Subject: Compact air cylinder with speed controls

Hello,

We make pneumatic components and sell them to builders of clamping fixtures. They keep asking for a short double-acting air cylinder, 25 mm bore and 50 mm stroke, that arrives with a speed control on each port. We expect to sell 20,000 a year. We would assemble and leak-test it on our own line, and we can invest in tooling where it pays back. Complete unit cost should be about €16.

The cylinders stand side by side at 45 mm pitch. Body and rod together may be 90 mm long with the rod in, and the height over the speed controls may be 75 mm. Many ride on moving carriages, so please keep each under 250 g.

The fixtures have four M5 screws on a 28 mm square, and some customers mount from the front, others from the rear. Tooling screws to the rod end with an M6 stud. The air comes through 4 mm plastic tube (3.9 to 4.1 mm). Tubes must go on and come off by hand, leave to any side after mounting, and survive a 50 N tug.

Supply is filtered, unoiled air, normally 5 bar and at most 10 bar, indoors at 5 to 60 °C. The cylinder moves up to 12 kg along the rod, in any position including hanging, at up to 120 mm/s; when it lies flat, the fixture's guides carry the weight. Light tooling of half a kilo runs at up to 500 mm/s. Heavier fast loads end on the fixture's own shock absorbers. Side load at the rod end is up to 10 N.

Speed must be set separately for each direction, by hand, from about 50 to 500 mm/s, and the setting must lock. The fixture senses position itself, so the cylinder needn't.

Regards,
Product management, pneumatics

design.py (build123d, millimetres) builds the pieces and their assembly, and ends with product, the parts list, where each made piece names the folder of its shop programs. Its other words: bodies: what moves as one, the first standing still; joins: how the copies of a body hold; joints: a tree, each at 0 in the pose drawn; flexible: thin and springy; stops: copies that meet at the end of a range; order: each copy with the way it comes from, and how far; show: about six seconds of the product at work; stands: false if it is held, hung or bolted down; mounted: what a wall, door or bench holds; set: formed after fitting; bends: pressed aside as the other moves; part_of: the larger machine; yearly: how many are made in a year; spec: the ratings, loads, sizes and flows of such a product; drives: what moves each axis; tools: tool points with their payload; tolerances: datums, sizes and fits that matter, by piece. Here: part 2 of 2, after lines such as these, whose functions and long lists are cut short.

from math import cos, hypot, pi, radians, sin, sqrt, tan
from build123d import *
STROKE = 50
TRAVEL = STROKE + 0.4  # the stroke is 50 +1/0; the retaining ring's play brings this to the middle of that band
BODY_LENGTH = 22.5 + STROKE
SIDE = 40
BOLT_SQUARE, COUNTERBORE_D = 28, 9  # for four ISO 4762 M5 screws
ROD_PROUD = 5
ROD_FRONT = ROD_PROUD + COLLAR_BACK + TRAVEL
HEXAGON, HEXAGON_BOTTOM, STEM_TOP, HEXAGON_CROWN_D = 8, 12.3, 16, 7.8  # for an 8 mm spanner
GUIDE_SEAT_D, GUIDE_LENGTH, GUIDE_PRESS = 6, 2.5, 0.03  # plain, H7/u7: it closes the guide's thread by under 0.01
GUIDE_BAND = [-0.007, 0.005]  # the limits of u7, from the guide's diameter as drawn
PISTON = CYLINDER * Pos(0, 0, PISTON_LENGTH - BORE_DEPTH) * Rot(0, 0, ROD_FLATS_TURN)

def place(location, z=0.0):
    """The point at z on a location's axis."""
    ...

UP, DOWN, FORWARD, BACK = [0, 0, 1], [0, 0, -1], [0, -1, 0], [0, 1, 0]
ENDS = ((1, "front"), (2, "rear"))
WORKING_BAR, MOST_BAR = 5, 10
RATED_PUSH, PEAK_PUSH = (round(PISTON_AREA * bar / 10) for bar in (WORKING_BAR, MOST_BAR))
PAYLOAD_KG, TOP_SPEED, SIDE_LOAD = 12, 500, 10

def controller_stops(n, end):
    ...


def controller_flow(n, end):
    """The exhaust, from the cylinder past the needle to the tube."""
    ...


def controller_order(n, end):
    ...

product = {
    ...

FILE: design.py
    "stops": [{"joint": "stroke", "at": 0, "between": ["Piston-1", "Body-1"]}, {"joint": "stroke", "at": TRAVEL, "between": ["Piston-1", "Collar-1"]},
              *controller_stops(*ENDS[0]), *controller_stops(*ENDS[1])],
    "bends": [[f"Gripper-{n}", f"Release button-{n}"] for n, _ in ENDS],
    "drives": [{"joint": "stroke", "by": ["Body-1", "Piston-1"], "rated": RATED_PUSH, "peak": PEAK_PUSH, "speed": TOP_SPEED}],  # going out
    "tools": [{"on": "Rod-1", "at": place(PISTON, ROD_FRONT), "payload_kg": PAYLOAD_KG}],  # along the rod, at up to 120 mm/s
    "order": [
        {"group": "piston set", "steps": [{"put": ["Piston-1"]}, {"put": ["Rod-1"], "from": FORWARD, "travel": 12}, {"put": ["Piston seal-1"], "from": BACK, "travel": 8}]},
        {"group": "collar set", "steps": [{"put": ["Collar-1"]}, {"put": ["Rod seal-1"], "from": BACK, "travel": 10}, {"put": ["Tube gasket-1"], "from": BACK, "travel": 8}]},
        {"put": ["Body-1"]},
        {"put": ["@piston set"], "from": FORWARD, "travel": 75},
        {"put": ["@collar set"], "from": FORWARD, "travel": 20},
        {"put": ["Retaining ring-1"], "from": FORWARD, "travel": 12},
        *controller_order(*ENDS[0]), *controller_order(*ENDS[1]),
        {"put": ["Label-1"], "from": UP, "travel": 5},
    ],
    "show": [
        {"move": {"stroke": TRAVEL}, "seconds": 0.6},
        {"move": {"stroke": 0}, "seconds": 0.6},
        {"move": {"front swivel": -95, "rear swivel": 115, "front lock": 720, "rear lock": 720}, "seconds": 0.9},
        {"move": {"front needle": -720, "rear needle": -720}, "seconds": 0.7},
        {"move": {"stroke": TRAVEL}, "seconds": 1.3},
        {"move": {"stroke": 0}, "seconds": 1.3},
        {"move": {"front swivel": 0, "rear swivel": 0, "front needle": 0, "rear needle": 0, "front lock": 0, "rear lock": 0}, "seconds": 0.8},
    ],
    "tolerances": {  # only this press fit holds the needle in
        "Stem": {"features": [{"at": [GUIDE_SEAT_D / 2, 0, STEM_TOP - GUIDE_LENGTH / 2], "size": "H7", "ra": 0.8}]},
        "Needle guide": {"features": [{"at": [(GUIDE_SEAT_D + GUIDE_PRESS) / 2, 0, -GUIDE_LENGTH / 2], "size": GUIDE_BAND, "ra": 0.8}]},
    },
    "stands": False, "mounted": ["Body-1"], "part_of": "clamping fixture",
    "spec": {
        "size": [SIDE, BODY_LENGTH + ROD_PROUD, None],
        "grams": 226,  # an estimate: 210 for the bare cylinder and 8 for each controller
        "work": [{"drive": "stroke", "by": "fluid", "out": "stroke", "travel": STROKE, "newtons": round(0.7 * RATED_PUSH), "rated": RATED_PUSH}],
        "loads": [{"in": "Body-1", "bar": MOST_BAR}, {"joint": "stroke", "newtons": PEAK_PUSH},
                  {"on": "Rod-1", "newtons": SIDE_LOAD, "way": DOWN, "at": place(PISTON, ROD_FRONT)}],
        "flows": [controller_flow(n, end) for n, end in ENDS],
        "mates": [["Rod-1", "M6"], ["Body-1", "M5"], ["Body-1", f"holes {BOLT_SQUARE}"]],
    },
}
